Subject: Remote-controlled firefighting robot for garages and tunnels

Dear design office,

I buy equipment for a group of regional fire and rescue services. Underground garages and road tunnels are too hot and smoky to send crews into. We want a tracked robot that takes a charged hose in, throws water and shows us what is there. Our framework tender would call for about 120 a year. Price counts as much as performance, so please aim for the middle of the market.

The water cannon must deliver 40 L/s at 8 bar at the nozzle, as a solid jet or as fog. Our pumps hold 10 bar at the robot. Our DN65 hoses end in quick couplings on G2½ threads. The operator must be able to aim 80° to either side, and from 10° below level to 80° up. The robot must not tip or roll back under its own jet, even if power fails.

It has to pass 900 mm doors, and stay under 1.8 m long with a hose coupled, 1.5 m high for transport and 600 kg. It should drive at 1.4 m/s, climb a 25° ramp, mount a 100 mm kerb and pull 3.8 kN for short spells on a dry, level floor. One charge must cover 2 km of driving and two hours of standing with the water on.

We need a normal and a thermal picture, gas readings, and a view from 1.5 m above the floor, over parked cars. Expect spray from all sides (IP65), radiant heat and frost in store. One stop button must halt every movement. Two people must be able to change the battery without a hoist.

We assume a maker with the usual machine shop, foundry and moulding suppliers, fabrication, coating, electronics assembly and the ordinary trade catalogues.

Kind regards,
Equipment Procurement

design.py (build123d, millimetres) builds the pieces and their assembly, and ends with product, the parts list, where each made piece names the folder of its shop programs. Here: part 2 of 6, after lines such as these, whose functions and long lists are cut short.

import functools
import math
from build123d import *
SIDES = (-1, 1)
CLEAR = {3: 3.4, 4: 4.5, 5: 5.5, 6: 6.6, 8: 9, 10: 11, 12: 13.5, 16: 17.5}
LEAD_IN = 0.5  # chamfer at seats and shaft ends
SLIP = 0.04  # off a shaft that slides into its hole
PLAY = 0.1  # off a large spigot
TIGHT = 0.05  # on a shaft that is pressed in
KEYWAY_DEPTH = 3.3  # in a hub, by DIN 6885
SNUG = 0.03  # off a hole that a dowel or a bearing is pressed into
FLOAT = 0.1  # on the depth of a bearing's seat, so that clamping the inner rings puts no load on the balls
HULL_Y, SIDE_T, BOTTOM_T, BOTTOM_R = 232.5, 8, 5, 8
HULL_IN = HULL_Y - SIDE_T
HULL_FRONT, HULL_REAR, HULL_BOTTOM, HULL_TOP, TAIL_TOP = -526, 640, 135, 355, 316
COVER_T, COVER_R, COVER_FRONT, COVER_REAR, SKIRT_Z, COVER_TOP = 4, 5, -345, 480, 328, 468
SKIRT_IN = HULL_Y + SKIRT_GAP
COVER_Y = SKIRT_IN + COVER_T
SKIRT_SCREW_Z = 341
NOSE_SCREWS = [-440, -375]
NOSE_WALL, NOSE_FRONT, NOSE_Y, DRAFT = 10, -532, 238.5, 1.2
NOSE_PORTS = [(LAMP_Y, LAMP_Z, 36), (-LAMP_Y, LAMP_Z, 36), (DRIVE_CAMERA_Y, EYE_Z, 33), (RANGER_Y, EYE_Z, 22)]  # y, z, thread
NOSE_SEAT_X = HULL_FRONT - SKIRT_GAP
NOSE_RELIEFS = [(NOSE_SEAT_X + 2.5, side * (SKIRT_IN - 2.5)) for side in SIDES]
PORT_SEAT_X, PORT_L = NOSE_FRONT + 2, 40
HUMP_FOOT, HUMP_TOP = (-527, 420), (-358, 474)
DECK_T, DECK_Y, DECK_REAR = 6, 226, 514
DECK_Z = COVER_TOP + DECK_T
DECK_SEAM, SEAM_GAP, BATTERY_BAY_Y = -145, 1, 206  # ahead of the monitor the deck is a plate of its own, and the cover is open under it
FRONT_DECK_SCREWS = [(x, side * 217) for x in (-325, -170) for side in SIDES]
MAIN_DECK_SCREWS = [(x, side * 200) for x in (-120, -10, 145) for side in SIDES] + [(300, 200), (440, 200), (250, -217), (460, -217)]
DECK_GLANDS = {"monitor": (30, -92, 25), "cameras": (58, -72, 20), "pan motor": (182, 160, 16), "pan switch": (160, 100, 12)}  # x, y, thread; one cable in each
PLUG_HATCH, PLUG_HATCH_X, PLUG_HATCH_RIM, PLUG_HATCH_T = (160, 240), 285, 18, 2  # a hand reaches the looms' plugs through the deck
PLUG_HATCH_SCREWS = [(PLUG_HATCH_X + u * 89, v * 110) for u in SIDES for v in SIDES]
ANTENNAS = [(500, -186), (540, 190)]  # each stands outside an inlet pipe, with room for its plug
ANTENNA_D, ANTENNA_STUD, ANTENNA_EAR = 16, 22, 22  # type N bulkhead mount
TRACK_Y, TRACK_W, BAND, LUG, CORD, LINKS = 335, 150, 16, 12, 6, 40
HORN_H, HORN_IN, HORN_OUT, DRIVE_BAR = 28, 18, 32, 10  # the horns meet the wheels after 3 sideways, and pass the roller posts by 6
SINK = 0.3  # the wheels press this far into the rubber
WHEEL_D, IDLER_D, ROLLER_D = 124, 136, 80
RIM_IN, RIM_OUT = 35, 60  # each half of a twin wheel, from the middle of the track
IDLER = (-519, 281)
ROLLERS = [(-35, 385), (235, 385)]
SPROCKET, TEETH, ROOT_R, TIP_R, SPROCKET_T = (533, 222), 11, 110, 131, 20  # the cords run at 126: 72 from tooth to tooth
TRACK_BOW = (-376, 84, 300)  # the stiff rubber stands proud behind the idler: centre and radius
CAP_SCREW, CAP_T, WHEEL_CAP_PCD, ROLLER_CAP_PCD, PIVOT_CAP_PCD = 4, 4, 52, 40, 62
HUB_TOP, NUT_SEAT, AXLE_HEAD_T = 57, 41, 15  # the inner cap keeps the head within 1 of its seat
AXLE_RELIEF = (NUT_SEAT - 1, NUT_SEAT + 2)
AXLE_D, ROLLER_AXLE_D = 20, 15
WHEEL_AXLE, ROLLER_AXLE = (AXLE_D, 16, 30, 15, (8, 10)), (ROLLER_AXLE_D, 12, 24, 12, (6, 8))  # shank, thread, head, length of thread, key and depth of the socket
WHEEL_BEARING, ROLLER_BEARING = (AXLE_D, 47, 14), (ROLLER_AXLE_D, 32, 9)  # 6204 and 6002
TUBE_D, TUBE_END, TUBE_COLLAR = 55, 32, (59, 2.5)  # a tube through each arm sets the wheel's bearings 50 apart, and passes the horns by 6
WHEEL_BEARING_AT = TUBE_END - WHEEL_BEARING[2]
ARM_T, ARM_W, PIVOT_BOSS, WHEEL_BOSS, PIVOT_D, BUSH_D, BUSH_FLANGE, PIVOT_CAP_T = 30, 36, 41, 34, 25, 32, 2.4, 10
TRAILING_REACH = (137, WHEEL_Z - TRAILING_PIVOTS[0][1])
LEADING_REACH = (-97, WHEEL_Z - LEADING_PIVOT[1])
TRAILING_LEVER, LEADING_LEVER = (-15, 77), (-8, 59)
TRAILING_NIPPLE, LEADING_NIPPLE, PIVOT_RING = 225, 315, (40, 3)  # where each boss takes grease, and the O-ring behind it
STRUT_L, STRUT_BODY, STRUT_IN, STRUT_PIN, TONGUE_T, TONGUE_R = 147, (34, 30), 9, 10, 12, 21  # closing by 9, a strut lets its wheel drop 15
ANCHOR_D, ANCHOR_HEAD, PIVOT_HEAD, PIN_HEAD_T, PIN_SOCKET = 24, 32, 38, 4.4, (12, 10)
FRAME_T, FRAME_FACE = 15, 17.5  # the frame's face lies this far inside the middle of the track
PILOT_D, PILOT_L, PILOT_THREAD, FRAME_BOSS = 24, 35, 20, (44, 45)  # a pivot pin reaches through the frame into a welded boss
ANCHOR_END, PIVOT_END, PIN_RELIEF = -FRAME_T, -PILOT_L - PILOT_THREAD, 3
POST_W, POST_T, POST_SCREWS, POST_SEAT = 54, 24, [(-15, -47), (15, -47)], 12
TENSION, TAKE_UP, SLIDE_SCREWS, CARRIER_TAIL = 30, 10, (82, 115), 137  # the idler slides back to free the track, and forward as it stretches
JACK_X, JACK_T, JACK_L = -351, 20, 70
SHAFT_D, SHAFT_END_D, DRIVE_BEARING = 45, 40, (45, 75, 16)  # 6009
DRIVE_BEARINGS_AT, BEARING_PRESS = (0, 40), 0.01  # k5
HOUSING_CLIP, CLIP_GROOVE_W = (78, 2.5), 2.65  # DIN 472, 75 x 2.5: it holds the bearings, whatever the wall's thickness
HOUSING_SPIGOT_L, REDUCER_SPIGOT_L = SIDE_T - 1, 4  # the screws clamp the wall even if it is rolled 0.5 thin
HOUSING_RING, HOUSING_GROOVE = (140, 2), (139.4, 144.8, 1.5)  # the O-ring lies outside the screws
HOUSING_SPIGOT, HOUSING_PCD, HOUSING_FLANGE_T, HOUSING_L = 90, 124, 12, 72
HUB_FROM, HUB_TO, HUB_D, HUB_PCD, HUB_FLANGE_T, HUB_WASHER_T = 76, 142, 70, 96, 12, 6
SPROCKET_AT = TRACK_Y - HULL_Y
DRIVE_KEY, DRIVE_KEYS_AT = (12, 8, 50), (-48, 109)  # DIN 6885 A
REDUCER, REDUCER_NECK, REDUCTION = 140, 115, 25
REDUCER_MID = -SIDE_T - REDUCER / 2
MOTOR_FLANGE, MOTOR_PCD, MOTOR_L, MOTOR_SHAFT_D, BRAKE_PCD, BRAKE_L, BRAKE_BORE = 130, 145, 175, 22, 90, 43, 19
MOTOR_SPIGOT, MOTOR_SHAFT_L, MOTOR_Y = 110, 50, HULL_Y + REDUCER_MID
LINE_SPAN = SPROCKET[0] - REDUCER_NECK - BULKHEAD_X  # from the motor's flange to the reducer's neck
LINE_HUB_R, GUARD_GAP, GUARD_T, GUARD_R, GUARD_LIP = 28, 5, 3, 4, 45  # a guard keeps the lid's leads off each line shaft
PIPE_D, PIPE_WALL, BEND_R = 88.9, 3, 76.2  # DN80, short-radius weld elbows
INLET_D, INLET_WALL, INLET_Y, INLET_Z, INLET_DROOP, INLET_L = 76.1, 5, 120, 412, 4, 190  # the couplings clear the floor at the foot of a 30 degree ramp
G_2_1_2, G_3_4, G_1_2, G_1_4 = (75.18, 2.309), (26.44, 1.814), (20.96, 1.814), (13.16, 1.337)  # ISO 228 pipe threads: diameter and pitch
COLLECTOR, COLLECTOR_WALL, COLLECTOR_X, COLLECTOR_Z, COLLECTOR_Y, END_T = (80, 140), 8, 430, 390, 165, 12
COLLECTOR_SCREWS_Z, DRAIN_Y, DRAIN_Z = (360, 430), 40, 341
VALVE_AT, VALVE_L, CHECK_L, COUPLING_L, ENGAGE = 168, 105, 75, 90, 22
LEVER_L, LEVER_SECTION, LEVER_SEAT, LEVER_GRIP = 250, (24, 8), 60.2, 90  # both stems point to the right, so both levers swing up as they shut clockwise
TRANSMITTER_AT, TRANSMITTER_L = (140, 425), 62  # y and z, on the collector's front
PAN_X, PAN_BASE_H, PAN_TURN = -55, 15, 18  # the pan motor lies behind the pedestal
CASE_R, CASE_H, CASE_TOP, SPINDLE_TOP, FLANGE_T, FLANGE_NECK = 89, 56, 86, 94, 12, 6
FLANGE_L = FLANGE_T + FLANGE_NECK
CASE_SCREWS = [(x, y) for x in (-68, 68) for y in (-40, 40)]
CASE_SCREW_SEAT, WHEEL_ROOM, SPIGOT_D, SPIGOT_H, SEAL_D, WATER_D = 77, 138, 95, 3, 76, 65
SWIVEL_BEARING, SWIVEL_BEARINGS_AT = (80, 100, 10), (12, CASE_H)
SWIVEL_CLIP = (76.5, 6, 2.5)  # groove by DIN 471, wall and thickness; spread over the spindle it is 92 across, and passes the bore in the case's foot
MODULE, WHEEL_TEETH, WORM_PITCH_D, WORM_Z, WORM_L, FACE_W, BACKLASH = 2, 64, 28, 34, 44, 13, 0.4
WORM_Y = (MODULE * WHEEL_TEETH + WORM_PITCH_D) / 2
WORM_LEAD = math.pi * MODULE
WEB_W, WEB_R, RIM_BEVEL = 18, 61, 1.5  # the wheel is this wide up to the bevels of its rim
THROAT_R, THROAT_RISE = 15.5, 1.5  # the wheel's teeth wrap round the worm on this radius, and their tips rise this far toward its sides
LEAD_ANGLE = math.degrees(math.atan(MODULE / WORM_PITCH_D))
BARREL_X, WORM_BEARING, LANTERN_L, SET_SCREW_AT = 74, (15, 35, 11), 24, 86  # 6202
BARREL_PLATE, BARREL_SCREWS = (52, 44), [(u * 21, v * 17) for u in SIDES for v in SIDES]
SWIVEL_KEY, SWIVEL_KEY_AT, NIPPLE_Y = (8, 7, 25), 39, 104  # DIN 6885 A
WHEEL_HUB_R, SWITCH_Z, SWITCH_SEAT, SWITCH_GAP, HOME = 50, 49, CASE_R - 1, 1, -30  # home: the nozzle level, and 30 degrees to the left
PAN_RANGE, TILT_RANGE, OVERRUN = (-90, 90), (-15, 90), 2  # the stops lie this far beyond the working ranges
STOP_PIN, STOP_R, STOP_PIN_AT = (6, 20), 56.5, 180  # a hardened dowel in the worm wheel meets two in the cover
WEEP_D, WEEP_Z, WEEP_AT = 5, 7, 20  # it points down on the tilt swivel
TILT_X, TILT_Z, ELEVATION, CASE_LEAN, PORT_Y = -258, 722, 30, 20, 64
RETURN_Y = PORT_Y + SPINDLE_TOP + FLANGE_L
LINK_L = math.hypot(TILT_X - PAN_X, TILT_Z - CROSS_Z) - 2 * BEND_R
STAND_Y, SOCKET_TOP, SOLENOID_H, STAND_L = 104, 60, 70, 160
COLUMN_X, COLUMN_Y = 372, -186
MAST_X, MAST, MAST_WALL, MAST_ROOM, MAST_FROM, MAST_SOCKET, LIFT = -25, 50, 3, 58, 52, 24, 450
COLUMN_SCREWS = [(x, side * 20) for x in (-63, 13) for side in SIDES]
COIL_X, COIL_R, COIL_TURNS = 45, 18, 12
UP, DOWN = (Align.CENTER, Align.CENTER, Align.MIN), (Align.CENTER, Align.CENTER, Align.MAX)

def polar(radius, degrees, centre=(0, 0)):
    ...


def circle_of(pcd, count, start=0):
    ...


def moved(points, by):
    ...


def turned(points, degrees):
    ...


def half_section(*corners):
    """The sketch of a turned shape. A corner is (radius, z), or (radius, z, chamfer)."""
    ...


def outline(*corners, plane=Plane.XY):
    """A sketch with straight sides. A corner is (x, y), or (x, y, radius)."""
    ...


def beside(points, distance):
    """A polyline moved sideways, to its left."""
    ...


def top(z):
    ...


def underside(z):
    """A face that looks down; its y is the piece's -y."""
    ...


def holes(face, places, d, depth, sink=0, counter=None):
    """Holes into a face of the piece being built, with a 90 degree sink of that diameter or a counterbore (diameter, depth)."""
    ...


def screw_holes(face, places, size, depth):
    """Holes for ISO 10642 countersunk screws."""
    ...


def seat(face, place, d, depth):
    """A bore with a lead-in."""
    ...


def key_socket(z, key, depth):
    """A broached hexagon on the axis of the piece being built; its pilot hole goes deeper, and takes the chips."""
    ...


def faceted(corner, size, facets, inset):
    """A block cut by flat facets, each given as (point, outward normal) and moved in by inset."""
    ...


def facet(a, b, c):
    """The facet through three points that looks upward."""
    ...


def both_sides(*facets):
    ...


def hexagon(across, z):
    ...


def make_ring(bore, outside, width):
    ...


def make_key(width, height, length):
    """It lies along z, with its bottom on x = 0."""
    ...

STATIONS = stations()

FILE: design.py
def make_cover_back():
    """It drops over the two inlet pipes."""
    low, high, gap = TAIL_TOP + 2, COVER_TOP - COVER_T, INLET_D / 2 + 6
    notches = [corner for y in (-INLET_Y, INLET_Y) for corner in ((y - gap, low), (y - gap, INLET_Z + gap, gap - 1), (y + gap, INLET_Z + gap, gap - 1), (y + gap, low))]
    right = [(HULL_IN - 1, low), (HULL_IN - 1, HULL_TOP + 1), (SKIRT_IN, HULL_TOP + 1), (SKIRT_IN, high, COVER_R + 1)]
    with BuildPart() as back:
        extrude(outline(*notches, *right, *[(-y, *rest) for y, *rest in right[::-1]]), COVER_T)
        holes(top(COVER_T), [(side * (COLLECTOR_Y + END_T / 2), z) for side in SIDES for z in COLLECTOR_SCREWS_Z], CLEAR[6], COVER_T)
        holes(top(COVER_T), [(DRAIN_Y, DRAIN_Z)], 24, COVER_T)
    return back.part


def plug_hatch_outline(rim):
    with BuildSketch() as shape:
        with Locations((PLUG_HATCH_X, 0)):
            RectangleRounded(PLUG_HATCH[0] + 2 * rim, PLUG_HATCH[1] + 2 * rim, 12)
    return shape.sketch


def make_plug_hatch():
    with BuildPart() as hatch:
        extrude(plug_hatch_outline(PLUG_HATCH_RIM), PLUG_HATCH_T)
        holes(top(PLUG_HATCH_T), PLUG_HATCH_SCREWS, CLEAR[6], PLUG_HATCH_T)
    return hatch.part


def make_front_deck():
    with BuildPart() as deck:
        extrude(mirrored_outline([(COVER_FRONT, DECK_Y), (DECK_SEAM - SEAM_GAP, DECK_Y)], 5), DECK_T)
        screw_holes(top(DECK_T), FRONT_DECK_SCREWS, 6, DECK_T)
    return deck.part


def make_deck():
    ear_x, ear_y = ANTENNAS[1][0] + ANTENNA_EAR, ANTENNAS[1][1] - ANTENNA_EAR
    rear = [(COVER_REAR, -DECK_Y, 5), (COVER_REAR, -202, 5), (DECK_REAR, -202, 10), (DECK_REAR, ear_y, 10), (ear_x, ear_y, 10), (ear_x, DECK_Y, 10)]
    column = (COLUMN_X, COLUMN_Y)
    with BuildPart() as deck:
        extrude(outline((DECK_SEAM, -DECK_Y, 5), *rear, (DECK_SEAM, DECK_Y, 5)), DECK_T)
        face = top(DECK_T)
        screw_holes(face, MAIN_DECK_SCREWS, 6, DECK_T)
        holes(face, [(PAN_X, 0)], SPIGOT_D + 1, DECK_T)
        holes(face, moved(turned(CASE_SCREWS, PAN_TURN), (PAN_X, 0)), CLEAR[8], DECK_T)
        for x, y, thread in DECK_GLANDS.values():
            holes(face, [(x, y)], thread, DECK_T)
        extrude(plug_hatch_outline(0), DECK_T, mode=Mode.SUBTRACT)
        holes(face, PLUG_HATCH_SCREWS, 6, DECK_T)
        holes(face, ANTENNAS, ANTENNA_D + 0.5, DECK_T)
        holes(face, moved([(COIL_X, 0), (MAST_X, 0)], column), 18, DECK_T)
        screw_holes(underside(0), [(x, -y) for x, y in moved(COLUMN_SCREWS, column)], 6, DECK_T)
    return deck.part


def nose_body(inset):
    """A sloping front with a bonnet for the lamps and a ridge on the bonnet."""
    lean = math.tan(math.radians(DRAFT))
    front = ((NOSE_FRONT, 0, SKIRT_Z), (-1, 0, lean))
    corner, size = (NOSE_FRONT - 10, -250, SKIRT_Z - inset), (COVER_FRONT - NOSE_FRONT + 30 + inset, 500, 200)
    roof = ((0, 0, COVER_TOP), (0, 0, 1))
    slope = facet((NOSE_FRONT, 0, 365), (NOSE_FRONT, 100, 365), (-372, 0, COVER_TOP))
    shoulder = facet((-440, NOSE_Y, 422), (COVER_FRONT, NOSE_Y, 458), (-372, 205, COVER_TOP))
    base = [front, roof, slope, *both_sides(((0, NOSE_Y, SKIRT_Z), (0, 1, lean)), shoulder)]
    bonnet = [front, facet((HUMP_FOOT[0], 0, HUMP_FOOT[1]), (HUMP_FOOT[0], 100, HUMP_FOOT[1]), (-400, 0, 438)), *both_sides(facet((NOSE_FRONT, 132, 365), (NOSE_FRONT, 128, 420), (-420, 178, 435)))]
    ridge = [front, ((0, 0, DECK_Z), (0, 0, 1)), facet((HUMP_FOOT[0], 0, HUMP_FOOT[1]), (HUMP_FOOT[0], 50, HUMP_FOOT[1]), (HUMP_TOP[0], 0, HUMP_TOP[1])), *both_sides(facet((-527, 74, 420), (-380, 84, 440), (-358, 70, 474)))]
    with BuildPart(mode=Mode.PRIVATE) as body:
        for facets in (base, bonnet, ridge):
            add(faceted(corner, size, facets, inset))
    return body.part


@functools.cache
def nose_casting():
    with BuildPart(mode=Mode.PRIVATE) as casting:
        add(nose_body(0))
        add(nose_body(NOSE_WALL), mode=Mode.SUBTRACT)
        split(bisect_by=Plane((COVER_FRONT, 0, SKIRT_Z), z_dir=(1, 0, math.tan(math.radians(DRAFT)))), keep=Keep.BOTTOM)
    return casting.part


def bonnet_face():
    """The middle of the ridge, where the sprinkler sits."""
    foot, crest = Vector(HUMP_FOOT[0], 0, HUMP_FOOT[1]), Vector(HUMP_TOP[0], 0, HUMP_TOP[1])
    way = (crest - foot).normalized()
    return Plane(foot + way * 95, x_dir=way, z_dir=way.cross(Vector(0, 1, 0)))


def make_nose():
    """Cast in iron, with a machined seat on the hull and four ports."""
    with BuildPart() as nose:
        add(nose_casting())
        with BuildSketch(top(SKIRT_Z)):  # seat on the hull, with relieved corners
            with Locations((NOSE_SEAT_X, 0)):
                Rectangle(COVER_FRONT - NOSE_SEAT_X + 20, 2 * SKIRT_IN, align=(Align.MIN, Align.CENTER))
            with Locations(*NOSE_RELIEFS):
                Circle(4)
        extrude(amount=HULL_TOP - SKIRT_Z, mode=Mode.SUBTRACT)
        for y, z, thread in NOSE_PORTS:
            holes(Plane((NOSE_FRONT - 1, y, z), z_dir=(-1, 0, 0)), [(0, 0)], thread, 14, counter=(thread + 7, PORT_SEAT_X - NOSE_FRONT + 1))
        for side in SIDES:
            holes(Plane((0, side * NOSE_Y, SKIRT_SCREW_Z), x_dir=(1, 0, 0), z_dir=(0, side, 0)), [(x, 0) for x in NOSE_SCREWS], CLEAR[6], 8, counter=(12, NOSE_Y - COVER_Y))
        holes(bonnet_face(), [(0, 0)], G_1_4[0], NOSE_WALL + 1)
    return nose.part


# ---------------------------------------------------------------- running gear


def track_path():
    """The circles that the track's inner face runs round, each with the angles, from its centre, of the points where it arrives and leaves."""
    circles = [(*STATIONS[0]["wheel"], WHEEL_D / 2), (*STATIONS[-1]["wheel"], WHEEL_D / 2), (*SPROCKET, ROOT_R + DRIVE_BAR), *[(*at, ROLLER_D / 2) for at in ROLLERS[::-1]], TRACK_BOW, (*IDLER, IDLER_D / 2)]
    leave = [math.degrees(math.atan2(b[1] - a[1], b[0] - a[0]) - math.acos((a[2] - b[2]) / math.dist(a[:2], b[:2]))) for a, b in zip(circles, circles[1:] + circles[:1])]
    return [(circle, leave[k - 1], leave[k - 1] + (leave[k] - leave[k - 1]) % 360) for k, circle in enumerate(circles)]


def track_line(depth):
    """The closed line that far out from the track's inner face."""
    path = track_path()
    with BuildLine(mode=Mode.PRIVATE) as line:
        for (circle, arrive, leave), (following, _, _) in zip(path, path[1:] + path[:1]):
            ThreePointArc(*[polar(circle[2] + depth, angle, circle) for angle in (arrive, (arrive + leave) / 2, leave)])
            Line(polar(circle[2] + depth, leave, circle), polar(following[2] + depth, leave, following))
    return line.wire()


def link_places(shift):
    """A place on the cords for each link, y outward; with no shift, a link lies at the very rear."""
    line = track_line(CORD)
    rear = line.param_at_point(polar(ROOT_R + DRIVE_BAR + CORD, 0, SPROCKET))
    turn = 1 if (line % rear).Y > 0 else -1
    steps = [(rear + (k + shift) / LINKS) % 1 for k in range(LINKS)]
    return [Plane(line @ u, x_dir=(line % u) * -turn, z_dir=(0, 0, 1)).location for u in steps]


def make_track():
    """Rubber on steel cores and cords: each link has two tread lugs, two guide horns and a drive bar."""
    with BuildPart() as link:
        tread = ((-23, BAND - CORD - 4), (23, BAND - CORD - 4), (16, BAND + LUG - CORD), (-16, BAND + LUG - CORD))
        for side in SIDES:
            extrude(outline(*tread, plane=top(side * HORN_IN)), side * (TRACK_W / 2 - HORN_IN))
            extrude(outline((-16, 2 - CORD), (-5, -CORD - HORN_H), (5, -CORD - HORN_H), (16, 2 - CORD), plane=top(side * HORN_IN)), side * (HORN_OUT - HORN_IN))
        extrude(outline((-8, -CORD - DRIVE_BAR), (8, -CORD - DRIVE_BAR), (12, 2 - CORD), (12, BAND + LUG - CORD - 4), (-12, BAND + LUG - CORD - 4), (-12, 2 - CORD)), HORN_IN, both=True)
    with BuildPart() as track:
        extrude(Face(track_line(BAND), [track_line(-SINK)]), TRACK_W / 2, both=True)
        with Locations(*link_places(0.5)):
            Box(44, BAND + 14, SPROCKET_T + 4, mode=Mode.SUBTRACT)  # the sprocket's teeth enter here
        with Locations(*link_places(0)):
            add(link.part)
        split(bisect_by=Plane.XZ, keep=Keep.BOTTOM)  # the lugs lie flat on the floor
    return track.part


def nipple_face(angle):
    return Plane((*polar(PIVOT_BOSS, angle), 0), x_dir=(0, 0, 1), z_dir=(*polar(1, angle), 0))


def swing_arm(reach, lever, nipple):
    angle, length = math.degrees(math.atan2(reach[1], reach[0])), math.hypot(*reach)
    lever_angle = math.degrees(math.atan2(lever[1], lever[0]))
    with BuildPart() as arm:
        with BuildSketch() as blank:
            Circle(PIVOT_BOSS)
            with Locations(reach):
                Circle(WHEEL_BOSS)
            Rectangle(length, ARM_W, rotation=angle, align=(Align.MIN, Align.CENTER))
            Rectangle(math.hypot(*lever), 26, rotation=lever_angle, align=(Align.MIN, Align.CENTER))
            with Locations(lever):
                Circle(13)
            fillet([v for v in blank.vertices() if abs(math.hypot(v.X, v.Y) - PIVOT_BOSS) < 0.01 and abs(v.Y) > 1 or abs(math.dist((v.X, v.Y), reach) - WHEEL_BOSS) < 0.01 and abs(v.Y - reach[1]) > 1], 9)
        extrude(amount=ARM_T / 2, both=True)
        holes(top(ARM_T / 2), [lever], STRUT_PIN - SNUG, ARM_T)
        for face, flip in ((top(ARM_T / 2), 1), (underside(-ARM_T / 2), -1)):  # both faces alike: one arm serves left and right
            seat(face, (0, 0), BUSH_D, ARM_T / 2)
            seat(face, (reach[0], flip * reach[1]), TUBE_D, ARM_T / 2)
            holes(face, circle_of(PIVOT_CAP_PCD, 4), CAP_SCREW, 11)
            holes(face, [(lever[0], flip * lever[1])], 2 * TONGUE_R, (ARM_T - TONGUE_T) / 2)  # tongue for the strut's fork
            with BuildSketch(face):
                SlotCenterPoint(polar(length / 2 + 5, flip * angle), polar(PIVOT_BOSS + 9, flip * angle), 6)
            extrude(amount=-2.5, mode=Mode.SUBTRACT)
        holes(nipple_face(nipple), [(0, 0)], 6, PIVOT_BOSS - BUSH_D / 2 + 1)  # the grease enters between the two bushes
    return arm.part


def make_trailing_arm():
    return swing_arm(TRAILING_REACH, TRAILING_LEVER, TRAILING_NIPPLE)


def make_leading_arm():
    return swing_arm(LEADING_REACH, LEADING_LEVER, LEADING_NIPPLE)


def frame_pin(d, head_d, shoulder, end):
    """The frame's face is z = 0. The pin is screwed in from outside, M16 x 1.5, to 100 N m, which seats its shoulder with 33 kN."""
    r, pilot, head = (d - PLAY) / 2, (PILOT_D - SLIP) / 2, 2 * FRAME_FACE + 0.1
    shank = [(pilot, shoulder, LEAD_IN), (pilot, 0), (r, 2)] if shoulder else [(r, 0, LEAD_IN)]
    with BuildPart() as pin:
        revolve(half_section((0, end), (8, end, 1.2), (8, shoulder - PIN_RELIEF), (6.8, shoulder - PIN_RELIEF), (6.8, shoulder), *shank, (r, head), (head_d / 2, head), (head_d / 2, head + PIN_HEAD_T, LEAD_IN),
                             (0, head + PIN_HEAD_T)), Axis.Z)
        key_socket(head + PIN_HEAD_T, *PIN_SOCKET)
    return pin.part


def make_pivot_pin():
    """Its pilot takes the bending, 370 N m at most and 275 MPa, and none of it reaches the thread."""
    return frame_pin(PIVOT_D, PIVOT_HEAD, -PILOT_L, PIVOT_END)


def make_anchor_pin():
    """A front strut bends it with 53 N m at most, which 12 kN on the shoulder hold shut."""
    return frame_pin(ANCHOR_D, ANCHOR_HEAD, 0, ANCHOR_END)


def make_pivot_bush():
    r = (BUSH_D + TIGHT) / 2
    with BuildPart() as bush:
        revolve(half_section((PIVOT_D / 2, -14), (r, -14, LEAD_IN), (r, 0), (20, 0), (20, BUSH_FLANGE), (PIVOT_D / 2, BUSH_FLANGE, LEAD_IN)), Axis.Z)
    return bush.part


def make_pivot_cap():
    with BuildPart() as cap:
        revolve(half_section((22, 0), (PIVOT_BOSS, 0), (PIVOT_BOSS, PIVOT_CAP_T, 1), (0, PIVOT_CAP_T), (0, 7.5), (22, 7.5)), Axis.Z)
        screw_holes(top(PIVOT_CAP_T), circle_of(PIVOT_CAP_PCD, 4), CAP_SCREW, PIVOT_CAP_T)
    return cap.part


def wheel_half(d, bore, nose_from, nose_d, hub_d, nut_d, pcd):
    """Half a twin wheel; z runs outward from the middle of the track, and the nose bears on the bearing's inner ring."""
    with BuildPart() as wheel:
        revolve(half_section((bore / 2, nose_from, LEAD_IN), (nose_d / 2, nose_from), (nose_d / 2, RIM_IN), (d / 2, RIM_IN, 1.5), (d / 2, RIM_OUT, 1.5), (hub_d / 2 + 2, RIM_OUT), (hub_d / 2 + 2, HUB_TOP),
                             (nut_d / 2, HUB_TOP), (nut_d / 2, NUT_SEAT), (bore / 2, NUT_SEAT)), Axis.Z)
        with BuildSketch(top(RIM_OUT)):
            Circle(d / 2 - (7 if d > 100 else 5))
            Circle(hub_d / 2, mode=Mode.SUBTRACT)
        extrude(amount=-9, mode=Mode.SUBTRACT)
        holes(top(HUB_TOP), circle_of(pcd, 4), CAP_SCREW, 13)
    return wheel.part


def make_road_wheel():
    return wheel_half(WHEEL_D, AXLE_D, TUBE_END, 27, 68, 38, WHEEL_CAP_PCD)


def make_idler_wheel():
    return wheel_half(IDLER_D, AXLE_D, TUBE_END, 27, 68, 38, WHEEL_CAP_PCD)


def make_roller():
    return wheel_half(ROLLER_D, ROLLER_AXLE_D, POST_T / 2, 20, 54, 28, ROLLER_CAP_PCD)


def hub_cap(d, pcd):
    with BuildPart() as cap:
        Cylinder(d / 2, CAP_T, align=UP)
        screw_holes(top(CAP_T), circle_of(pcd, 4), CAP_SCREW, CAP_T)
    return cap.part


def make_wheel_cap():
    return hub_cap(68, WHEEL_CAP_PCD)


def make_roller_cap():
    return hub_cap(54, ROLLER_CAP_PCD)


def live_axle(d, thread, head_d, length, socket):
    """Head and nut clamp both wheel halves, the bearings' inner rings and the spacer. A key in the threaded end holds it while a through-socket turns the nut."""
    r, end, (low, high) = d / 2 - 0.01, NUT_SEAT + length, AXLE_RELIEF
    with BuildPart() as axle:
        revolve(half_section((0, -NUT_SEAT - AXLE_HEAD_T), (head_d / 2, -NUT_SEAT - AXLE_HEAD_T, 1), (head_d / 2, -NUT_SEAT), (r, -NUT_SEAT), (r, low, LEAD_IN), (thread / 2 - 1.2, low), (thread / 2 - 1.2, high),
                             (thread / 2, high), (thread / 2, end, 1), (0, end)), Axis.Z)
        key_socket(end, *socket)
    return axle.part


def make_wheel_axle():
    return live_axle(*WHEEL_AXLE)


def make_roller_axle():
    return live_axle(*ROLLER_AXLE)


def make_bearing_tube():
    """It is pressed into an arm or an idler carrier up to its collar. A kerb under one rim puts 1.45 times the wheel's load on a bearing: 4.8 kN at most, of 6.55."""
    r, bore, shoulder = (TUBE_D + TIGHT) / 2, WHEEL_BEARING[1] / 2, WHEEL_BEARING_AT - FLOAT
    collar, collar_top, plain = TUBE_COLLAR[0] / 2, ARM_T / 2 + TUBE_COLLAR[1], TUBE_D / 2 - 0.25
    with BuildPart() as tube:
        revolve(half_section((bore, -TUBE_END, LEAD_IN), (plain, -TUBE_END, LEAD_IN), (plain, -ARM_T / 2 - 1), (r, -ARM_T / 2), (r, ARM_T / 2), (collar, ARM_T / 2), (collar, collar_top), (plain, collar_top),
                             (plain, TUBE_END, LEAD_IN), (bore, TUBE_END, LEAD_IN), (bore, shoulder), (bore - 3, shoulder), (bore - 3, -shoulder), (bore, -shoulder)), Axis.Z)
    return tube.part


def make_wheel_spacer():
    return make_ring(AXLE_D + 0.1, 27, 2 * WHEEL_BEARING_AT)


def make_roller_spacer():
    return make_ring(ROLLER_AXLE_D + 0.1, 20, POST_T - 2 * ROLLER_BEARING[2])


def make_roller_post():
    """From the roller's axis. It bridges the strut, and its apron guards the lever's pin."""
    with BuildPart() as post:
        with BuildSketch():
            Circle(23)
            Polygon((-POST_W / 2, -59), (POST_W / 2, -59), (POST_W / 2, -35), (23, 0), (-23, 0), (-POST_W / 2, -35), align=None)
        extrude(amount=POST_T / 2, both=True)
        with Locations((0, -47, -FRAME_FACE)):
            Box(POST_W, 24, FRAME_FACE + 29, align=UP)
        with Locations((0, -85, 29)):
            Box(POST_W, 56, 9, align=DOWN)
        holes(top(POST_T / 2), [(0, 0)], ROLLER_BEARING[1] - 4, POST_T)
        for face in (top(POST_T / 2), underside(-POST_T / 2)):
            seat(face, (0, 0), ROLLER_BEARING[1], ROLLER_BEARING[2] + FLOAT)
        holes(top(29), POST_SCREWS, CLEAR[8], 50, counter=(14, 29 - POST_SEAT))
    return post.part


def make_idler_carrier():
    """The jack bolt sets it, and two bolts through its slot clamp it to the frame."""
    half, slot_from, slot_to = FRAME_FACE, SLIDE_SCREWS[0] - TENSION, SLIDE_SCREWS[1] + TAKE_UP
    with BuildPart() as carrier:
        with BuildSketch() as blank:
            Circle(WHEEL_BOSS)
            Rectangle(CARRIER_TAIL, 36, align=(Align.MIN, Align.CENTER))
            fillet([v for v in blank.vertices() if 0 < v.X < WHEEL_BOSS], 10)
            SlotCenterPoint(((slot_from + slot_to) / 2, 0), (slot_to, 0), 12.2, mode=Mode.SUBTRACT)
        extrude(amount=half, both=True)
        for face in (top(half), underside(-half)):  # both faces alike: one carrier serves left and right
            holes(face, [(0, 0)], TUBE_COLLAR[0] + 1, half - ARM_T / 2)
            seat(face.offset(ARM_T / 2 - half), (0, 0), TUBE_D, ARM_T / 2)
    return carrier.part


def make_jack_block():
    with BuildPart() as block:
        Box(36, 2 * FRAME_FACE, JACK_T, align=UP)
        holes(top(JACK_T), [(0, 0)], 16, JACK_T)
    return block.part


def make_strut_body(stroke, eye):
    """Gas-hydraulic suspension strut that pulls. Its eye is the origin, and the rod leaves toward -x."""
    height, width = STRUT_BODY
    with BuildPart() as body:
        with BuildSketch(Plane.YZ.offset(-34)):
            RectangleRounded(height, width, 3)
        extrude(amount=57 + STRUT_IN - STRUT_L)
        extrude(outline((-34, -height / 2), (-14, -9), (-14, 9), (-34, height / 2)), 12, both=True)
        Cylinder(height / 2, 2 * FRAME_FACE - 0.2)
        Cylinder(eye / 2, 2 * FRAME_FACE, mode=Mode.SUBTRACT)
        with Locations(Plane.YZ.offset(-60 - stroke)):
            Cylinder(12.05, 10 + stroke + STRUT_IN, align=UP, mode=Mode.SUBTRACT)
            Cylinder(6.05, 50, align=DOWN, mode=Mode.SUBTRACT)
    return body.part


def make_strut_rod():
    with BuildPart() as rod:
        with Locations(Plane.YZ.offset(-60)):
            Cylinder(12, 10, align=UP)
            Cylinder(6, STRUT_L - 80, align=DOWN)
        with BuildSketch():
            with Locations((-STRUT_L, 0)):
                Circle(11)
                Polygon((0, -11), (23, -7), (23, 7), (0, 11), align=None)
        extrude(amount=12, both=True)
        with Locations((-STRUT_L, 0)):
            Box(39, 30, TONGUE_T + 0.4, mode=Mode.SUBTRACT)
            Cylinder(STRUT_PIN / 2 + 0.05, 30, mode=Mode.SUBTRACT)
    return rod.part


# ---------------------------------------------------------------- track drives


def make_sprocket():
    with BuildPart() as sprocket:
        with BuildSketch() as plate:
            Circle(ROOT_R)
            with PolarLocations(0, TEETH, 180 / TEETH):
                Polygon((ROOT_R - 6, -21.5), (TIP_R, -13), (TIP_R, 13), (ROOT_R - 6, 21.5), align=None)
            fillet([v for v in plate.vertices() if math.hypot(v.X, v.Y) > ROOT_R + 5 or abs(v.Y) > 1], 5)
            with PolarLocations(82, 6):
                RectangleRounded(28, 36, 10, mode=Mode.SUBTRACT)
        extrude(amount=SPROCKET_T / 2, both=True)
        seat(top(SPROCKET_T / 2), (0, 0), HUB_D, SPROCKET_T)
        holes(top(SPROCKET_T / 2), circle_of(HUB_PCD, 6, 30), 10, SPROCKET_T)
    return sprocket.part


def keyway(shaft, key, z_from, z_to):
    """The keyway in a hub, toward +x."""
    with Locations((0, 0, z_from)):
        Box(shaft / 2 + KEYWAY_DEPTH, key[0], z_to - z_from, align=(Align.MIN, Align.CENTER, Align.MIN), mode=Mode.SUBTRACT)


def key_floor(shaft, key):
    return shaft / 2 + 3 - key[1]


def make_sprocket_hub():
    flange, r = SPROCKET_AT + SPROCKET_T / 2, (HUB_D - SLIP) / 2
    with BuildPart() as hub:
        revolve(half_section((SHAFT_END_D / 2, HUB_FROM, LEAD_IN), (r, HUB_FROM, 1), (r, flange), (62, flange), (62, flange + HUB_FLANGE_T, 1), (32, flange + HUB_FLANGE_T), (32, HUB_TO, 1), (SHAFT_END_D / 2, HUB_TO)), Axis.Z)
        holes(top(flange + HUB_FLANGE_T), circle_of(HUB_PCD, 6, 30), CLEAR[10], HUB_FLANGE_T)
        keyway(SHAFT_END_D, DRIVE_KEY, HUB_FROM, HUB_TO)
    return hub.part


def make_hub_washer():
    return make_ring(CLEAR[12], 54, HUB_WASHER_T)


def make_drive_shaft():
    end, r, inner, outer = (SHAFT_END_D - SLIP) / 2, (SHAFT_D + BEARING_PRESS) / 2, DRIVE_BEARINGS_AT[0], DRIVE_BEARINGS_AT[1]
    with BuildPart() as shaft:
        revolve(half_section((0, -82), (end, -82, 1), (end, inner), (r, inner, LEAD_IN), (r, inner + DRIVE_BEARING[2]), (26, inner + DRIVE_BEARING[2]), (26, outer), (r, outer), (r, HUB_FROM, 1), (end, HUB_FROM),
                             (end, HUB_TO - 1, 1), (0, HUB_TO - 1)), Axis.Z)
        holes(top(HUB_TO - 1), [(0, 0)], 12, 32)
        with Locations(*[(key_floor(SHAFT_END_D, DRIVE_KEY), 0, z) for z in DRIVE_KEYS_AT]):
            add(make_key(*DRIVE_KEY), mode=Mode.SUBTRACT)
    return shaft.part


def make_bearing_housing():
    bore, spigot, shoulder = DRIVE_BEARING[1] / 2, (HOUSING_SPIGOT - PLAY) / 2, DRIVE_BEARINGS_AT[1] + DRIVE_BEARING[2] + 2 * FLOAT
    with BuildPart() as housing:
        revolve(half_section((bore, -HOUSING_SPIGOT_L, LEAD_IN), (spigot, -HOUSING_SPIGOT_L, LEAD_IN), (spigot, 0), (75, 0), (75, HOUSING_FLANGE_T, 1), (50, HOUSING_FLANGE_T),
                             (50, HOUSING_L, 2), (31, HOUSING_L, LEAD_IN), (31, HOUSING_L - 9), (29, HOUSING_L - 9), (29, shoulder), (bore, shoulder)), Axis.Z)
        holes(top(HOUSING_FLANGE_T), circle_of(HOUSING_PCD, 6), CLEAR[10], HOUSING_FLANGE_T)
        add(make_ring(*HOUSING_GROOVE), mode=Mode.SUBTRACT)
        holes(top(DRIVE_BEARINGS_AT[0]), [(0, 0)], HOUSING_CLIP[0], CLIP_GROOVE_W)
    return housing.part


def reducer_input():
    """The end of the reducer's neck; its z points into the reducer."""
    return Plane((-REDUCER_NECK, 0, REDUCER_MID), x_dir=(0, 1, 0), z_dir=(1, 0, 0))

def make_reducer_case():
    """Right-angle bevel reducer with a hollow output; its flange lies on the inside of the hull's wall."""
    with BuildPart() as case:
        with Locations((0, 0, -SIDE_T)):
            Box(REDUCER, REDUCER, REDUCER, align=DOWN)
        fillet(case.edges().filter_by(Axis.Z), 14)
        with Locations((0, 0, -SIDE_T)):
            Cylinder((DRIVE_BEARING[1] - SLIP) / 2, REDUCER_SPIGOT_L, align=UP)
        with Locations(reducer_input()):
            Cylinder(52, REDUCER_NECK - REDUCER / 2 + 1, align=UP)
            Cylinder(18.1, 85, align=UP, mode=Mode.SUBTRACT)
        holes(reducer_input().offset(36.1), [(0, 0)], 52.2, 16.2)
        holes(top(-SIDE_T), circle_of(HOUSING_PCD, 6), 10, 20)
        holes(top(0), [(0, 0)], 60.2, REDUCER)
        holes(top(-36), [(0, 0)], 112, 84)
    return case.part


def make_reducer_output():
    with BuildPart() as output:
        wheel = REDUCER_MID + 19
        revolve(half_section((SHAFT_END_D / 2, -REDUCER + 1), (30, -REDUCER + 1), (30, -119.9), (38, -119.9), (38, -108), (30, -108), (30, wheel), (54, wheel), (54, -36.1), (30, -36.1), (30, -SIDE_T + 2), (SHAFT_END_D / 2, -SIDE_T + 2)), Axis.Z)
        keyway(SHAFT_END_D, DRIVE_KEY, -REDUCER, 0)
    return output.part


def make_reducer_input():
    """With the key that it is sold with."""
    r = (MOTOR_SHAFT_D - SLIP) / 2
    with BuildPart() as pinion:
        revolve(half_section((0, -MOTOR_SHAFT_L), (r, -MOTOR_SHAFT_L, 1), (r, 0), (18, 0), (18, 20), (26, 20), (26, 36), (18, 36), (18, 80, 1), (0, 80)), Axis.Z)
        with Locations((r - 4, 0, -29)):
            add(make_key(7.96, 7, 36))
    return pinion.part


def make_line_shaft():
    """A tube between two jaw couplings with keyed hubs; z runs from the motor's flange."""
    bore, start, end, hub = MOTOR_SHAFT_D / 2, 10, LINE_SPAN - 10, 66
    with BuildPart() as shaft:
        revolve(half_section((bore, start, LEAD_IN), (LINE_HUB_R, start, 1), (LINE_HUB_R, start + hub, 1), (20, start + hub), (20, end - hub), (LINE_HUB_R, end - hub, 1), (LINE_HUB_R, end, 1), (bore, end, LEAD_IN),
                             (bore, LINE_SPAN - MOTOR_SHAFT_L), (0, LINE_SPAN - MOTOR_SHAFT_L), (0, MOTOR_SHAFT_L), (bore, MOTOR_SHAFT_L)), Axis.Z)
        keyway(MOTOR_SHAFT_D, (8,), start, MOTOR_SHAFT_L)
        keyway(MOTOR_SHAFT_D, (8,), LINE_SPAN - MOTOR_SHAFT_L, end)
    return shaft.part


def make_drive_motor():
    """Its flange is z = 0 and its shaft points to +z; the terminal box is at +y."""
    with BuildPart() as motor:
        Box(MOTOR_FLANGE, MOTOR_FLANGE, 12, align=DOWN)
        fillet(motor.edges().filter_by(Axis.Z), 8)
        Cylinder((MOTOR_SPIGOT - PLAY) / 2, 3.5, align=UP)
        Cylinder(56, MOTOR_L, align=DOWN)
        with Locations((0, 0, -30)):
            with PolarLocations(57, 16, 11.25):
                Box(8, 4, MOTOR_L - 45, align=DOWN)
        with Locations((0, 64, -115)):
            Box(56, 26, 60)
        holes(top(0), circle_of(MOTOR_PCD, 4, 45), CLEAR[8], 12)
        holes(underside(-MOTOR_L), circle_of(BRAKE_PCD, 3, 90), 5, 12)
        Cylinder(MOTOR_SHAFT_D / 2 + 0.1, 2 * MOTOR_L, mode=Mode.SUBTRACT)
        holes(top(-25), [(0, 0)], 66, MOTOR_L - 50)
    return motor.part


def make_motor_rotor():
    """With the keys that it is sold with."""
    r = (MOTOR_SHAFT_D - SLIP) / 2
    with BuildPart() as rotor:
        revolve(half_section((0, -MOTOR_L - 24), (BRAKE_BORE / 2 - 0.02, -MOTOR_L - 24, 1), (BRAKE_BORE / 2 - 0.02, -MOTOR_L), (r, -MOTOR_L), (r, 25.1 - MOTOR_L), (32.5, 25.1 - MOTOR_L), (32.5, -25.1), (r, -25.1), (r, MOTOR_SHAFT_L, 1), (0, MOTOR_SHAFT_L)), Axis.Z)
        with Locations((r - 4, 0, 29)):
            add(make_key(7.96, 7, 36))
        with Locations((BRAKE_BORE / 2 - 3.5, 0, -MOTOR_L - 12)):
            add(make_key(5.96, 6, 20))
    return rotor.part


def make_brake_body():
    """Coil and armature plate; it bolts to the motor's tail at z = 0."""
    with BuildPart() as brake:
        revolve(half_section((15.5, 7), (51.5, 7), (51.5, BRAKE_L, 1), (15.5, BRAKE_L)), Axis.Z)
        with Locations(*circle_of(BRAKE_PCD, 3, 90)):
            Cylinder(4.5, 7, align=UP)
        holes(top(BRAKE_L), circle_of(BRAKE_PCD, 3, 90), 5.3, BRAKE_L)
    return brake.part


def make_brake_disc():
    with BuildPart() as disc:
        revolve(half_section((BRAKE_BORE / 2, 0), (39.5, 0), (39.5, 7), (15, 7), (15, 22), (BRAKE_BORE / 2, 22)), Axis.Z)
        keyway(BRAKE_BORE, (6,), 0, 22)
    return disc.part


# ---------------------------------------------------------------- pipework


def pipe(length, d=PIPE_D, wall=PIPE_WALL):
    return make_ring(d - 2 * wall, d, length)


MAIN_Z = COVER_TOP - FLANGE_L - BEND_R
MAIN_L = COLLECTOR_X - COLLECTOR[0] / 2 + COLLECTOR_WALL - PAN_X - BEND_R
BRANCH_AT = 60  # where the bonnet's sprinkler is fed


def make_weld_elbow():
    """It starts along z and bends toward x."""
    with BuildPart() as elbow:
        with BuildSketch():
            Circle(PIPE_D / 2)
            Circle(PIPE_D / 2 - PIPE_WALL, mode=Mode.SUBTRACT)
        revolve(axis=Axis((BEND_R, 0, 0), (0, 1, 0)), revolution_arc=90)
    return elbow.part


def branched_pipe(length, at):
    with BuildPart() as tube:
        add(pipe(length))
        holes(Plane.YZ.offset(PIPE_D / 2), [(0, at)], 22, 12)
    return tube.part


def make_main_pipe():
    return branched_pipe(MAIN_L, BRANCH_AT)


def make_cross_pipe():
    return branched_pipe(RETURN_Y - BEND_R, STAND_Y - BEND_R)


def make_link_pipe():
    return pipe(LINK_L)


def make_branch_socket():
    """Weld socket G1/2; z runs from the pipe's axis."""
    with BuildPart() as socket:
        low, shoulder = PIPE_D / 2 - 5, PIPE_D / 2
        revolve(half_section((7, low), (10.9, low), (10.9, shoulder), (16, shoulder), (16, SOCKET_TOP + 8, 1), (G_1_2[0] / 2, SOCKET_TOP + 8), (G_1_2[0] / 2, shoulder + 3), (7, shoulder + 3)), Axis.Z)
    return socket.part


def make_hose_nipple():
    with BuildPart() as nipple:
        revolve(half_section((3, -12), (G_1_2[0] / 2, -12), (G_1_2[0] / 2, 0), (3, 0)), Axis.Z)
        extrude(hexagon(24, 0), 14)
        with Locations(Plane.YZ.offset(0)):
            with Locations((0, 7)):
                Cylinder(5, 34, align=UP)
        holes(Plane.YZ.offset(34), [(0, 7)], 6, 37)
        holes(top(7), [(0, 0)], 6, 8)
    return nipple.part


def make_collector():
    """A box tube along z; its x is the robot's."""
    width, height = COLLECTOR
    with BuildPart() as box:
        with BuildSketch():
            RectangleRounded(width, height, COLLECTOR_WALL + 2)
            RectangleRounded(width - 2 * COLLECTOR_WALL, height - 2 * COLLECTOR_WALL, 2, mode=Mode.SUBTRACT)
        extrude(amount=COLLECTOR_Y, both=True)
        holes(Plane.YZ.offset(width / 2), [(INLET_Z - COLLECTOR_Z, side * INLET_Y) for side in SIDES], INLET_D + 0.9, COLLECTOR_WALL)
        holes(Plane.YZ.offset(COLLECTOR_WALL + 0.5 - width / 2), [(MAIN_Z - COLLECTOR_Z, 0)], PIPE_D + 0.3, COLLECTOR_WALL + 0.5)
        holes(Plane.YZ.offset(width / 2), [(DRAIN_Z - COLLECTOR_Z, -DRAIN_Y)], G_1_4[0], COLLECTOR_WALL)  # drains the robot against frost
        holes(Plane.YZ.offset(COLLECTOR_WALL - width / 2), [(TRANSMITTER_AT[1] - COLLECTOR_Z, -TRANSMITTER_AT[0])], G_1_4[0], COLLECTOR_WALL)
    return box.part


def make_collector_end():
    """It stands on the lid, and the cover's back is screwed to its edge."""
    rear = COVER_REAR - COVER_T - COLLECTOR_X
    with BuildPart() as end:
        extrude(outline((-rear, TAIL_TOP, 3), (rear, TAIL_TOP, 3), (rear, COVER_TOP - COVER_T - 1, 3), (-rear, COVER_TOP - COVER_T - 1, 3)), END_T / 2, both=True)
        holes(Plane.YZ.offset(rear), [(z, 0) for z in COLLECTOR_SCREWS_Z], 6, 16)
    return end.part


def make_pressure_transmitter():
    """G1/4 by ISO 1179-2, with its own seal."""
    with BuildPart() as transmitter:
        revolve(half_section((0, -12), (G_1_4[0] / 2, -12, 0.8), (G_1_4[0] / 2, 0), (10.5, 0), (10.5, TRANSMITTER_L - 14, 1), (6, TRANSMITTER_L - 14), (6, TRANSMITTER_L, 1), (0, TRANSMITTER_L)), Axis.Z)
        extrude(hexagon(22, 2), 9)
    return transmitter.part


def make_inlet_pipe():
    bore, thread = INLET_D / 2 - INLET_WALL, G_2_1_2[0] / 2
    with BuildPart() as inlet:
        revolve(half_section((bore, -5), (INLET_D / 2, -5), (INLET_D / 2, VALVE_AT - 4), (thread - 1.6, VALVE_AT - 4), (thread - 1.6, VALVE_AT), (thread, VALVE_AT), (thread, INLET_L, 1.2), (bore, INLET_L)), Axis.Z)  # G2 1/2
    return inlet.part


def make_valve_body():
    thread, mid = G_2_1_2[0] / 2, VALVE_L / 2
    with BuildPart() as body:
        revolve(half_section((0, 0), (42, 0), (42, 20), (53, 32), (53, VALVE_L - 32), (42, VALVE_L - 20), (42, VALVE_L), (0, VALVE_L)), Axis.Z)
        for z in (0, VALVE_L - 16):
            with BuildSketch(top(z)):
                RegularPolygon(44, 8, major_radius=False, rotation=22.5)
            extrude(amount=16)
        with Locations(Plane.YZ.offset(45)):
            with Locations((0, mid)):
                Cylinder(13, 15, align=UP)
        revolve(half_section((0, 0), (thread, 0), (thread, ENGAGE), (30, ENGAGE), (30, VALVE_L - ENGAGE - 1), (thread, VALVE_L - ENGAGE - 1), (thread, VALVE_L), (0, VALVE_L)), Axis.Z, mode=Mode.SUBTRACT)
        with Locations((0, 0, mid)):
            Sphere(42.1, mode=Mode.SUBTRACT)
        holes(Plane.YZ.offset(60), [(0, mid)], 14.1, 30)
    return body.part


def make_valve_ball():
    """With its stem and cranked lever, drawn open; 40 N m take 170 N at the grip."""
    mid, (width, thickness) = VALVE_L / 2, LEVER_SECTION
    crank = [(LEVER_SEAT, mid), (LEVER_SEAT, mid + 22), (LEVER_GRIP, mid + 60), (LEVER_GRIP, mid + LEVER_L)]
    with BuildPart() as ball:
        with Locations((0, 0, VALVE_L / 2)):
            Sphere(42)
            Cylinder(30, 100, mode=Mode.SUBTRACT)
        with BuildSketch(Plane.YZ.offset(35)):
            with Locations((0, VALVE_L / 2)):
                Circle(7)
        extrude(amount=26)
        with Locations(Plane.YZ.offset(LEVER_SEAT)):
            with Locations((0, mid)):
                Cylinder(width / 2, thickness, align=UP)
        extrude(outline(*crank, *beside(crank, -thickness)[::-1], plane=Plane.XZ), width / 2, both=True)
        fillet(ball.edges().filter_by(Axis.X).group_by(Axis.Z)[-1], width / 2 - 2)
    return ball.part


def make_check_valve():
    thread = G_2_1_2[0] / 2
    with BuildPart() as valve:
        revolve(half_section((31, -ENGAGE), (thread, -ENGAGE), (thread, 0), (44, 0), (44, 12), (52, 22), (52, CHECK_L - 22), (45, CHECK_L - 14), (45, CHECK_L), (thread, CHECK_L), (thread, CHECK_L - ENGAGE - 1), (31, CHECK_L - ENGAGE - 1)), Axis.Z)
    return valve.part


def make_hose_coupling():
    thread = G_2_1_2[0] / 2
    with BuildPart() as coupling:
        revolve(half_section((31, -ENGAGE), (thread, -ENGAGE), (thread, 0), (49, 0), (49, 18), (46, 18), (46, 26), (56, 38), (56, COUPLING_L, 2), (40, COUPLING_L), (40, 62), (43, 62), (43, 52), (40, 52), (40, 40), (31, 40)), Axis.Z)
    return coupling.part


def make_hose_tail():
    """The hose's own half of the quick coupling, with the sleeve over its binding."""
    with BuildPart() as tail:
        revolve(half_section((31, -50), (39.95, -50, 1), (39.95, -38), (42.5, -33), (42.5, -28), (39.95, -28), (39.95, 0), (60, 0, 2), (60, 12, 2), (54, 12), (54, 17), (58, 17, 1), (58, 30, 3), (44, 34), (44, 104, 4), (31, 104)), Axis.Z)
    return tail.part


def make_bonnet_sprinkler():
    """Its jet strikes the disc, and leaves as a flat fan along the bonnet, under the imager."""
    with BuildPart() as sprinkler:
        revolve(half_section((1.25, -26), (5, -26), (5, -10), (G_1_4[0] / 2, -10), (G_1_4[0] / 2, 0), (23, 0), (23, 2), (19, 3), (1.25, 3)), Axis.Z)
        with Locations(*[(*place, 3) for place in circle_of(22, 3)]):
            Cylinder(1.5, 2, align=UP)
        revolve(half_section((0, 5), (15, 5), (15, 7, 1), (0, 7)), Axis.Z)
    return sprinkler.part


# ---------------------------------------------------------------- swivels

SWIVEL_NOSE = (SEAL_D / 2 - 0.2, 35.6)  # radius of a sealing nose, which never touches its bore, and of the groove for its 71 x 3 O-ring


def sealing_nose(z):
    """The corners of a nose that ends at z and points down."""
    r, groove = SWIVEL_NOSE
    return [(WATER_D / 2, z), (r, z, 1), (r, z + 3), (groove, z + 3), (groove, z + 7), (r, z + 7)]


def sealing_socket():
    """The corners of the spigot that centres a gear case, and of the bore that takes a nose."""
    return [((SPIGOT_D - SLIP) / 2, 0), ((SPIGOT_D - SLIP) / 2, SPIGOT_H, LEAD_IN), (SEAL_D / 2, SPIGOT_H, 1), (SEAL_D / 2, -9), (WATER_D / 2, -9)]


def make_swivel_flange():
    """A neck as thin as the elbow keeps the weld off the plate."""
    with BuildPart() as flange:
        revolve(half_section((WATER_D / 2, -11), (PIPE_D / 2 - PIPE_WALL, -FLANGE_T - 2), (PIPE_D / 2 - PIPE_WALL, -FLANGE_L), (PIPE_D / 2, -FLANGE_L), (PIPE_D / 2, -FLANGE_T - 2), (PIPE_D / 2 + 2, -FLANGE_T),
                             (CASE_R - 1, -FLANGE_T, 1), (CASE_R - 1, 0), *sealing_socket()), Axis.Z)
        holes(top(0), CASE_SCREWS, 8, FLANGE_T)
    return flange.part


def make_pan_base():
    """It stands on the deck, and its nose reaches through into the riser's flange."""
    with BuildPart() as base:
        revolve(half_section(*sealing_nose(-PAN_BASE_H - DECK_T - 8), (SWIVEL_NOSE[0], -PAN_BASE_H), (CASE_R - 3, -PAN_BASE_H), (CASE_R - 3, 0), *sealing_socket()), Axis.Z)
        holes(top(0), CASE_SCREWS, CLEAR[8], PAN_BASE_H)
    return base.part


def make_spindle():
    r, groove, clip, shoulder = SWIVEL_BEARING[0] / 2 - 0.01, SWIVEL_CLIP[0] / 2, SWIVEL_BEARINGS_AT[0], CASE_H + SWIVEL_BEARING[2]
    with BuildPart() as spindle:
        revolve(half_section(*sealing_nose(-8), (SWIVEL_NOSE[0], SPIGOT_H + 0.4), (r, SPIGOT_H + 0.4, LEAD_IN), (r, clip - 2.65), (groove, clip - 2.65), (groove, clip), (r, clip), (r, shoulder), (43.2, shoulder), (45, shoulder + 5),
                             (45, SPINDLE_TOP, LEAD_IN), (PIPE_D / 2 - PIPE_WALL, SPINDLE_TOP), (WATER_D / 2, shoulder + 4)), Axis.Z)
        with Locations((key_floor(SWIVEL_BEARING[0], SWIVEL_KEY), 0, SWIVEL_KEY_AT)):
            add(make_key(*SWIVEL_KEY), mode=Mode.SUBTRACT)
    return spindle.part


def barrel_end(way):
    """One end of the worm's barrel; either takes the motor."""
    return Plane((way * BARREL_X, WORM_Y, WORM_Z), x_dir=(0, way, 0), z_dir=(way, 0, 0))


def switch_face():
    return Plane((SWITCH_SEAT, 0, SWITCH_Z), x_dir=(0, 1, 0), z_dir=(1, 0, 0))


def make_gear_case():
    with BuildPart() as case:
        with BuildSketch() as blank:
            Circle(CASE_R)
            add(outline((-BARREL_X, 0), (BARREL_X, 0), (BARREL_X, NIPPLE_Y), (-BARREL_X, NIPPLE_Y)))
            fillet([v for v in blank.vertices() if 1 < v.Y < CASE_R], 9)
        extrude(amount=CASE_H)
        seat(top(CASE_H), (0, 0), WHEEL_ROOM, CASE_H - SWIVEL_BEARINGS_AT[0] - SWIVEL_BEARING[2])
        seat(top(SWIVEL_BEARINGS_AT[0] + SWIVEL_BEARING[2]), (0, 0), SWIVEL_BEARING[1] - SNUG, SWIVEL_BEARING[2])
        holes(top(CASE_H), [(0, 0)], SPIGOT_D, CASE_H)
        holes(top(CASE_H), CASE_SCREWS, CLEAR[8], CASE_H)
        for way in SIDES:
            seat(barrel_end(way), (0, 0), WORM_BEARING[1], BARREL_X)
            holes(barrel_end(way), BARREL_SCREWS, 4, 14)
        holes(switch_face().offset(CASE_R - SWITCH_SEAT), [(0, 0)], 8, 24, counter=(16, CASE_R - SWITCH_SEAT))
        holes(Plane.XZ.offset(-NIPPLE_Y + 12), [(0, WORM_Z)], 6, 12)
        holes(Plane((*polar(CASE_R, WEEP_AT), WEEP_Z), z_dir=(*polar(1, WEEP_AT), 0)), [(0, 0)], WEEP_D, CASE_R - 46)  # what passes the O-ring runs out here, short of the sealed bearing
    return case.part


def stop_places(low, high):
    """The two dowels that stop the worm wheel a little beyond these turns."""
    beyond = OVERRUN + 2 * math.degrees(math.asin(STOP_PIN[0] / 2 / STOP_R))
    return [polar(STOP_R, STOP_PIN_AT + low - beyond), polar(STOP_R, STOP_PIN_AT + high + beyond)]


STOPS = [stop_places(*PAN_RANGE), stop_places(ELEVATION - TILT_RANGE[1], ELEVATION - TILT_RANGE[0])]


def make_case_cover():
    """It is reamed for the stops of both pan and tilt."""
    bearing, bore, spigot = CASE_H + SWIVEL_BEARING[2], (SWIVEL_BEARING[1] - SNUG) / 2, (WHEEL_ROOM - PLAY) / 2
    with BuildPart() as cover:
        revolve(half_section((60, CASE_H), (60, CASE_H - 2), (spigot, CASE_H - 2, LEAD_IN), (spigot, CASE_H), (CASE_R, CASE_H), (CASE_R, CASE_TOP, 2), (55, CASE_TOP, LEAD_IN), (55, CASE_TOP - 14), (47.5, CASE_TOP - 14),
                             (47.5, bearing), (bore, bearing), (bore, CASE_H, LEAD_IN)), Axis.Z)
        holes(top(CASE_TOP), CASE_SCREWS, CLEAR[8], CASE_TOP - CASE_H, counter=(14, CASE_TOP - CASE_SCREW_SEAT))
        holes(underside(CASE_H), [(x, -y) for pair in STOPS for x, y in pair], STOP_PIN[0] - SNUG, STOP_PIN[1] / 2)
    return cover.part


def throat(z):
    """How far the teeth stand out at one height, against those in the middle of the wheel."""
    return THROAT_R - math.sqrt(THROAT_R**2 - (z - WORM_Z) ** 2)


def wheel_tip(z):
    return MODULE * (WHEEL_TEETH + 2) / 2 + THROAT_RISE * ((z - WORM_Z) / (FACE_W / 2)) ** 2


def wheel_teeth(z):
    """The teeth at one height: they wind to the right, at the worm's lead angle, and follow its round, so that each bears along a line."""
    pitch, pressure, shift = MODULE * WHEEL_TEETH / 2, math.radians(20), throat(z)
    base, twist = pitch * math.cos(pressure), math.degrees((z - WORM_Z) * math.tan(math.radians(LEAD_ANGLE)) / pitch)
    involute = lambda r: math.tan(a := math.acos(base / r)) - a
    root, thickness = pitch - 1.25 * MODULE + shift, (WORM_LEAD - BACKLASH) / 2 + 2 * shift * math.tan(pressure)
    flank = [(r, math.degrees(thickness / (2 * pitch) + involute(pitch) - involute(r))) for r in (root, (root + wheel_tip(z)) / 2, wheel_tip(z))]
    rising, falling = [polar(r, twist - half) for r, half in flank], [polar(r, twist + half) for r, half in flank[::-1]]
    with BuildLine(top(z), mode=Mode.PRIVATE) as tooth:
        ThreePointArc(*rising)
        Line(rising[-1], falling[0])
        ThreePointArc(*falling)
        Line(falling[-1], polar(flank[0][0], twist + 360 / WHEEL_TEETH - flank[0][1]))
    return Face(Wire([edge.rotate(Axis.Z, 360 * k / WHEEL_TEETH) for k in range(WHEEL_TEETH) for edge in tooth.edges()]))


WHEEL_FROM, WHEEL_TO = SWIVEL_BEARINGS_AT[0] + SWIVEL_BEARING[2], SWIVEL_BEARINGS_AT[1]


def worm_wheel_blank(rim):
    bore, hub = (SWIVEL_BEARING[0] + PLAY) / 2, WHEEL_HUB_R
    side = [(hub, WEB_W / 2), (WEB_R, WEB_W / 2), (WEB_R + RIM_BEVEL, FACE_W / 2), (rim, FACE_W / 2)]
    return half_section((bore, WHEEL_FROM), (43, WHEEL_FROM), (43, WHEEL_FROM + 1.5), (hub, WHEEL_FROM + 1.5), *[(r, WORM_Z - z) for r, z in side], *[(r, WORM_Z + z) for r, z in side[::-1]],
                        (hub, WHEEL_TO - 1.5), (43, WHEEL_TO - 1.5), (43, WHEEL_TO), (bore, WHEEL_TO, LEAD_IN))
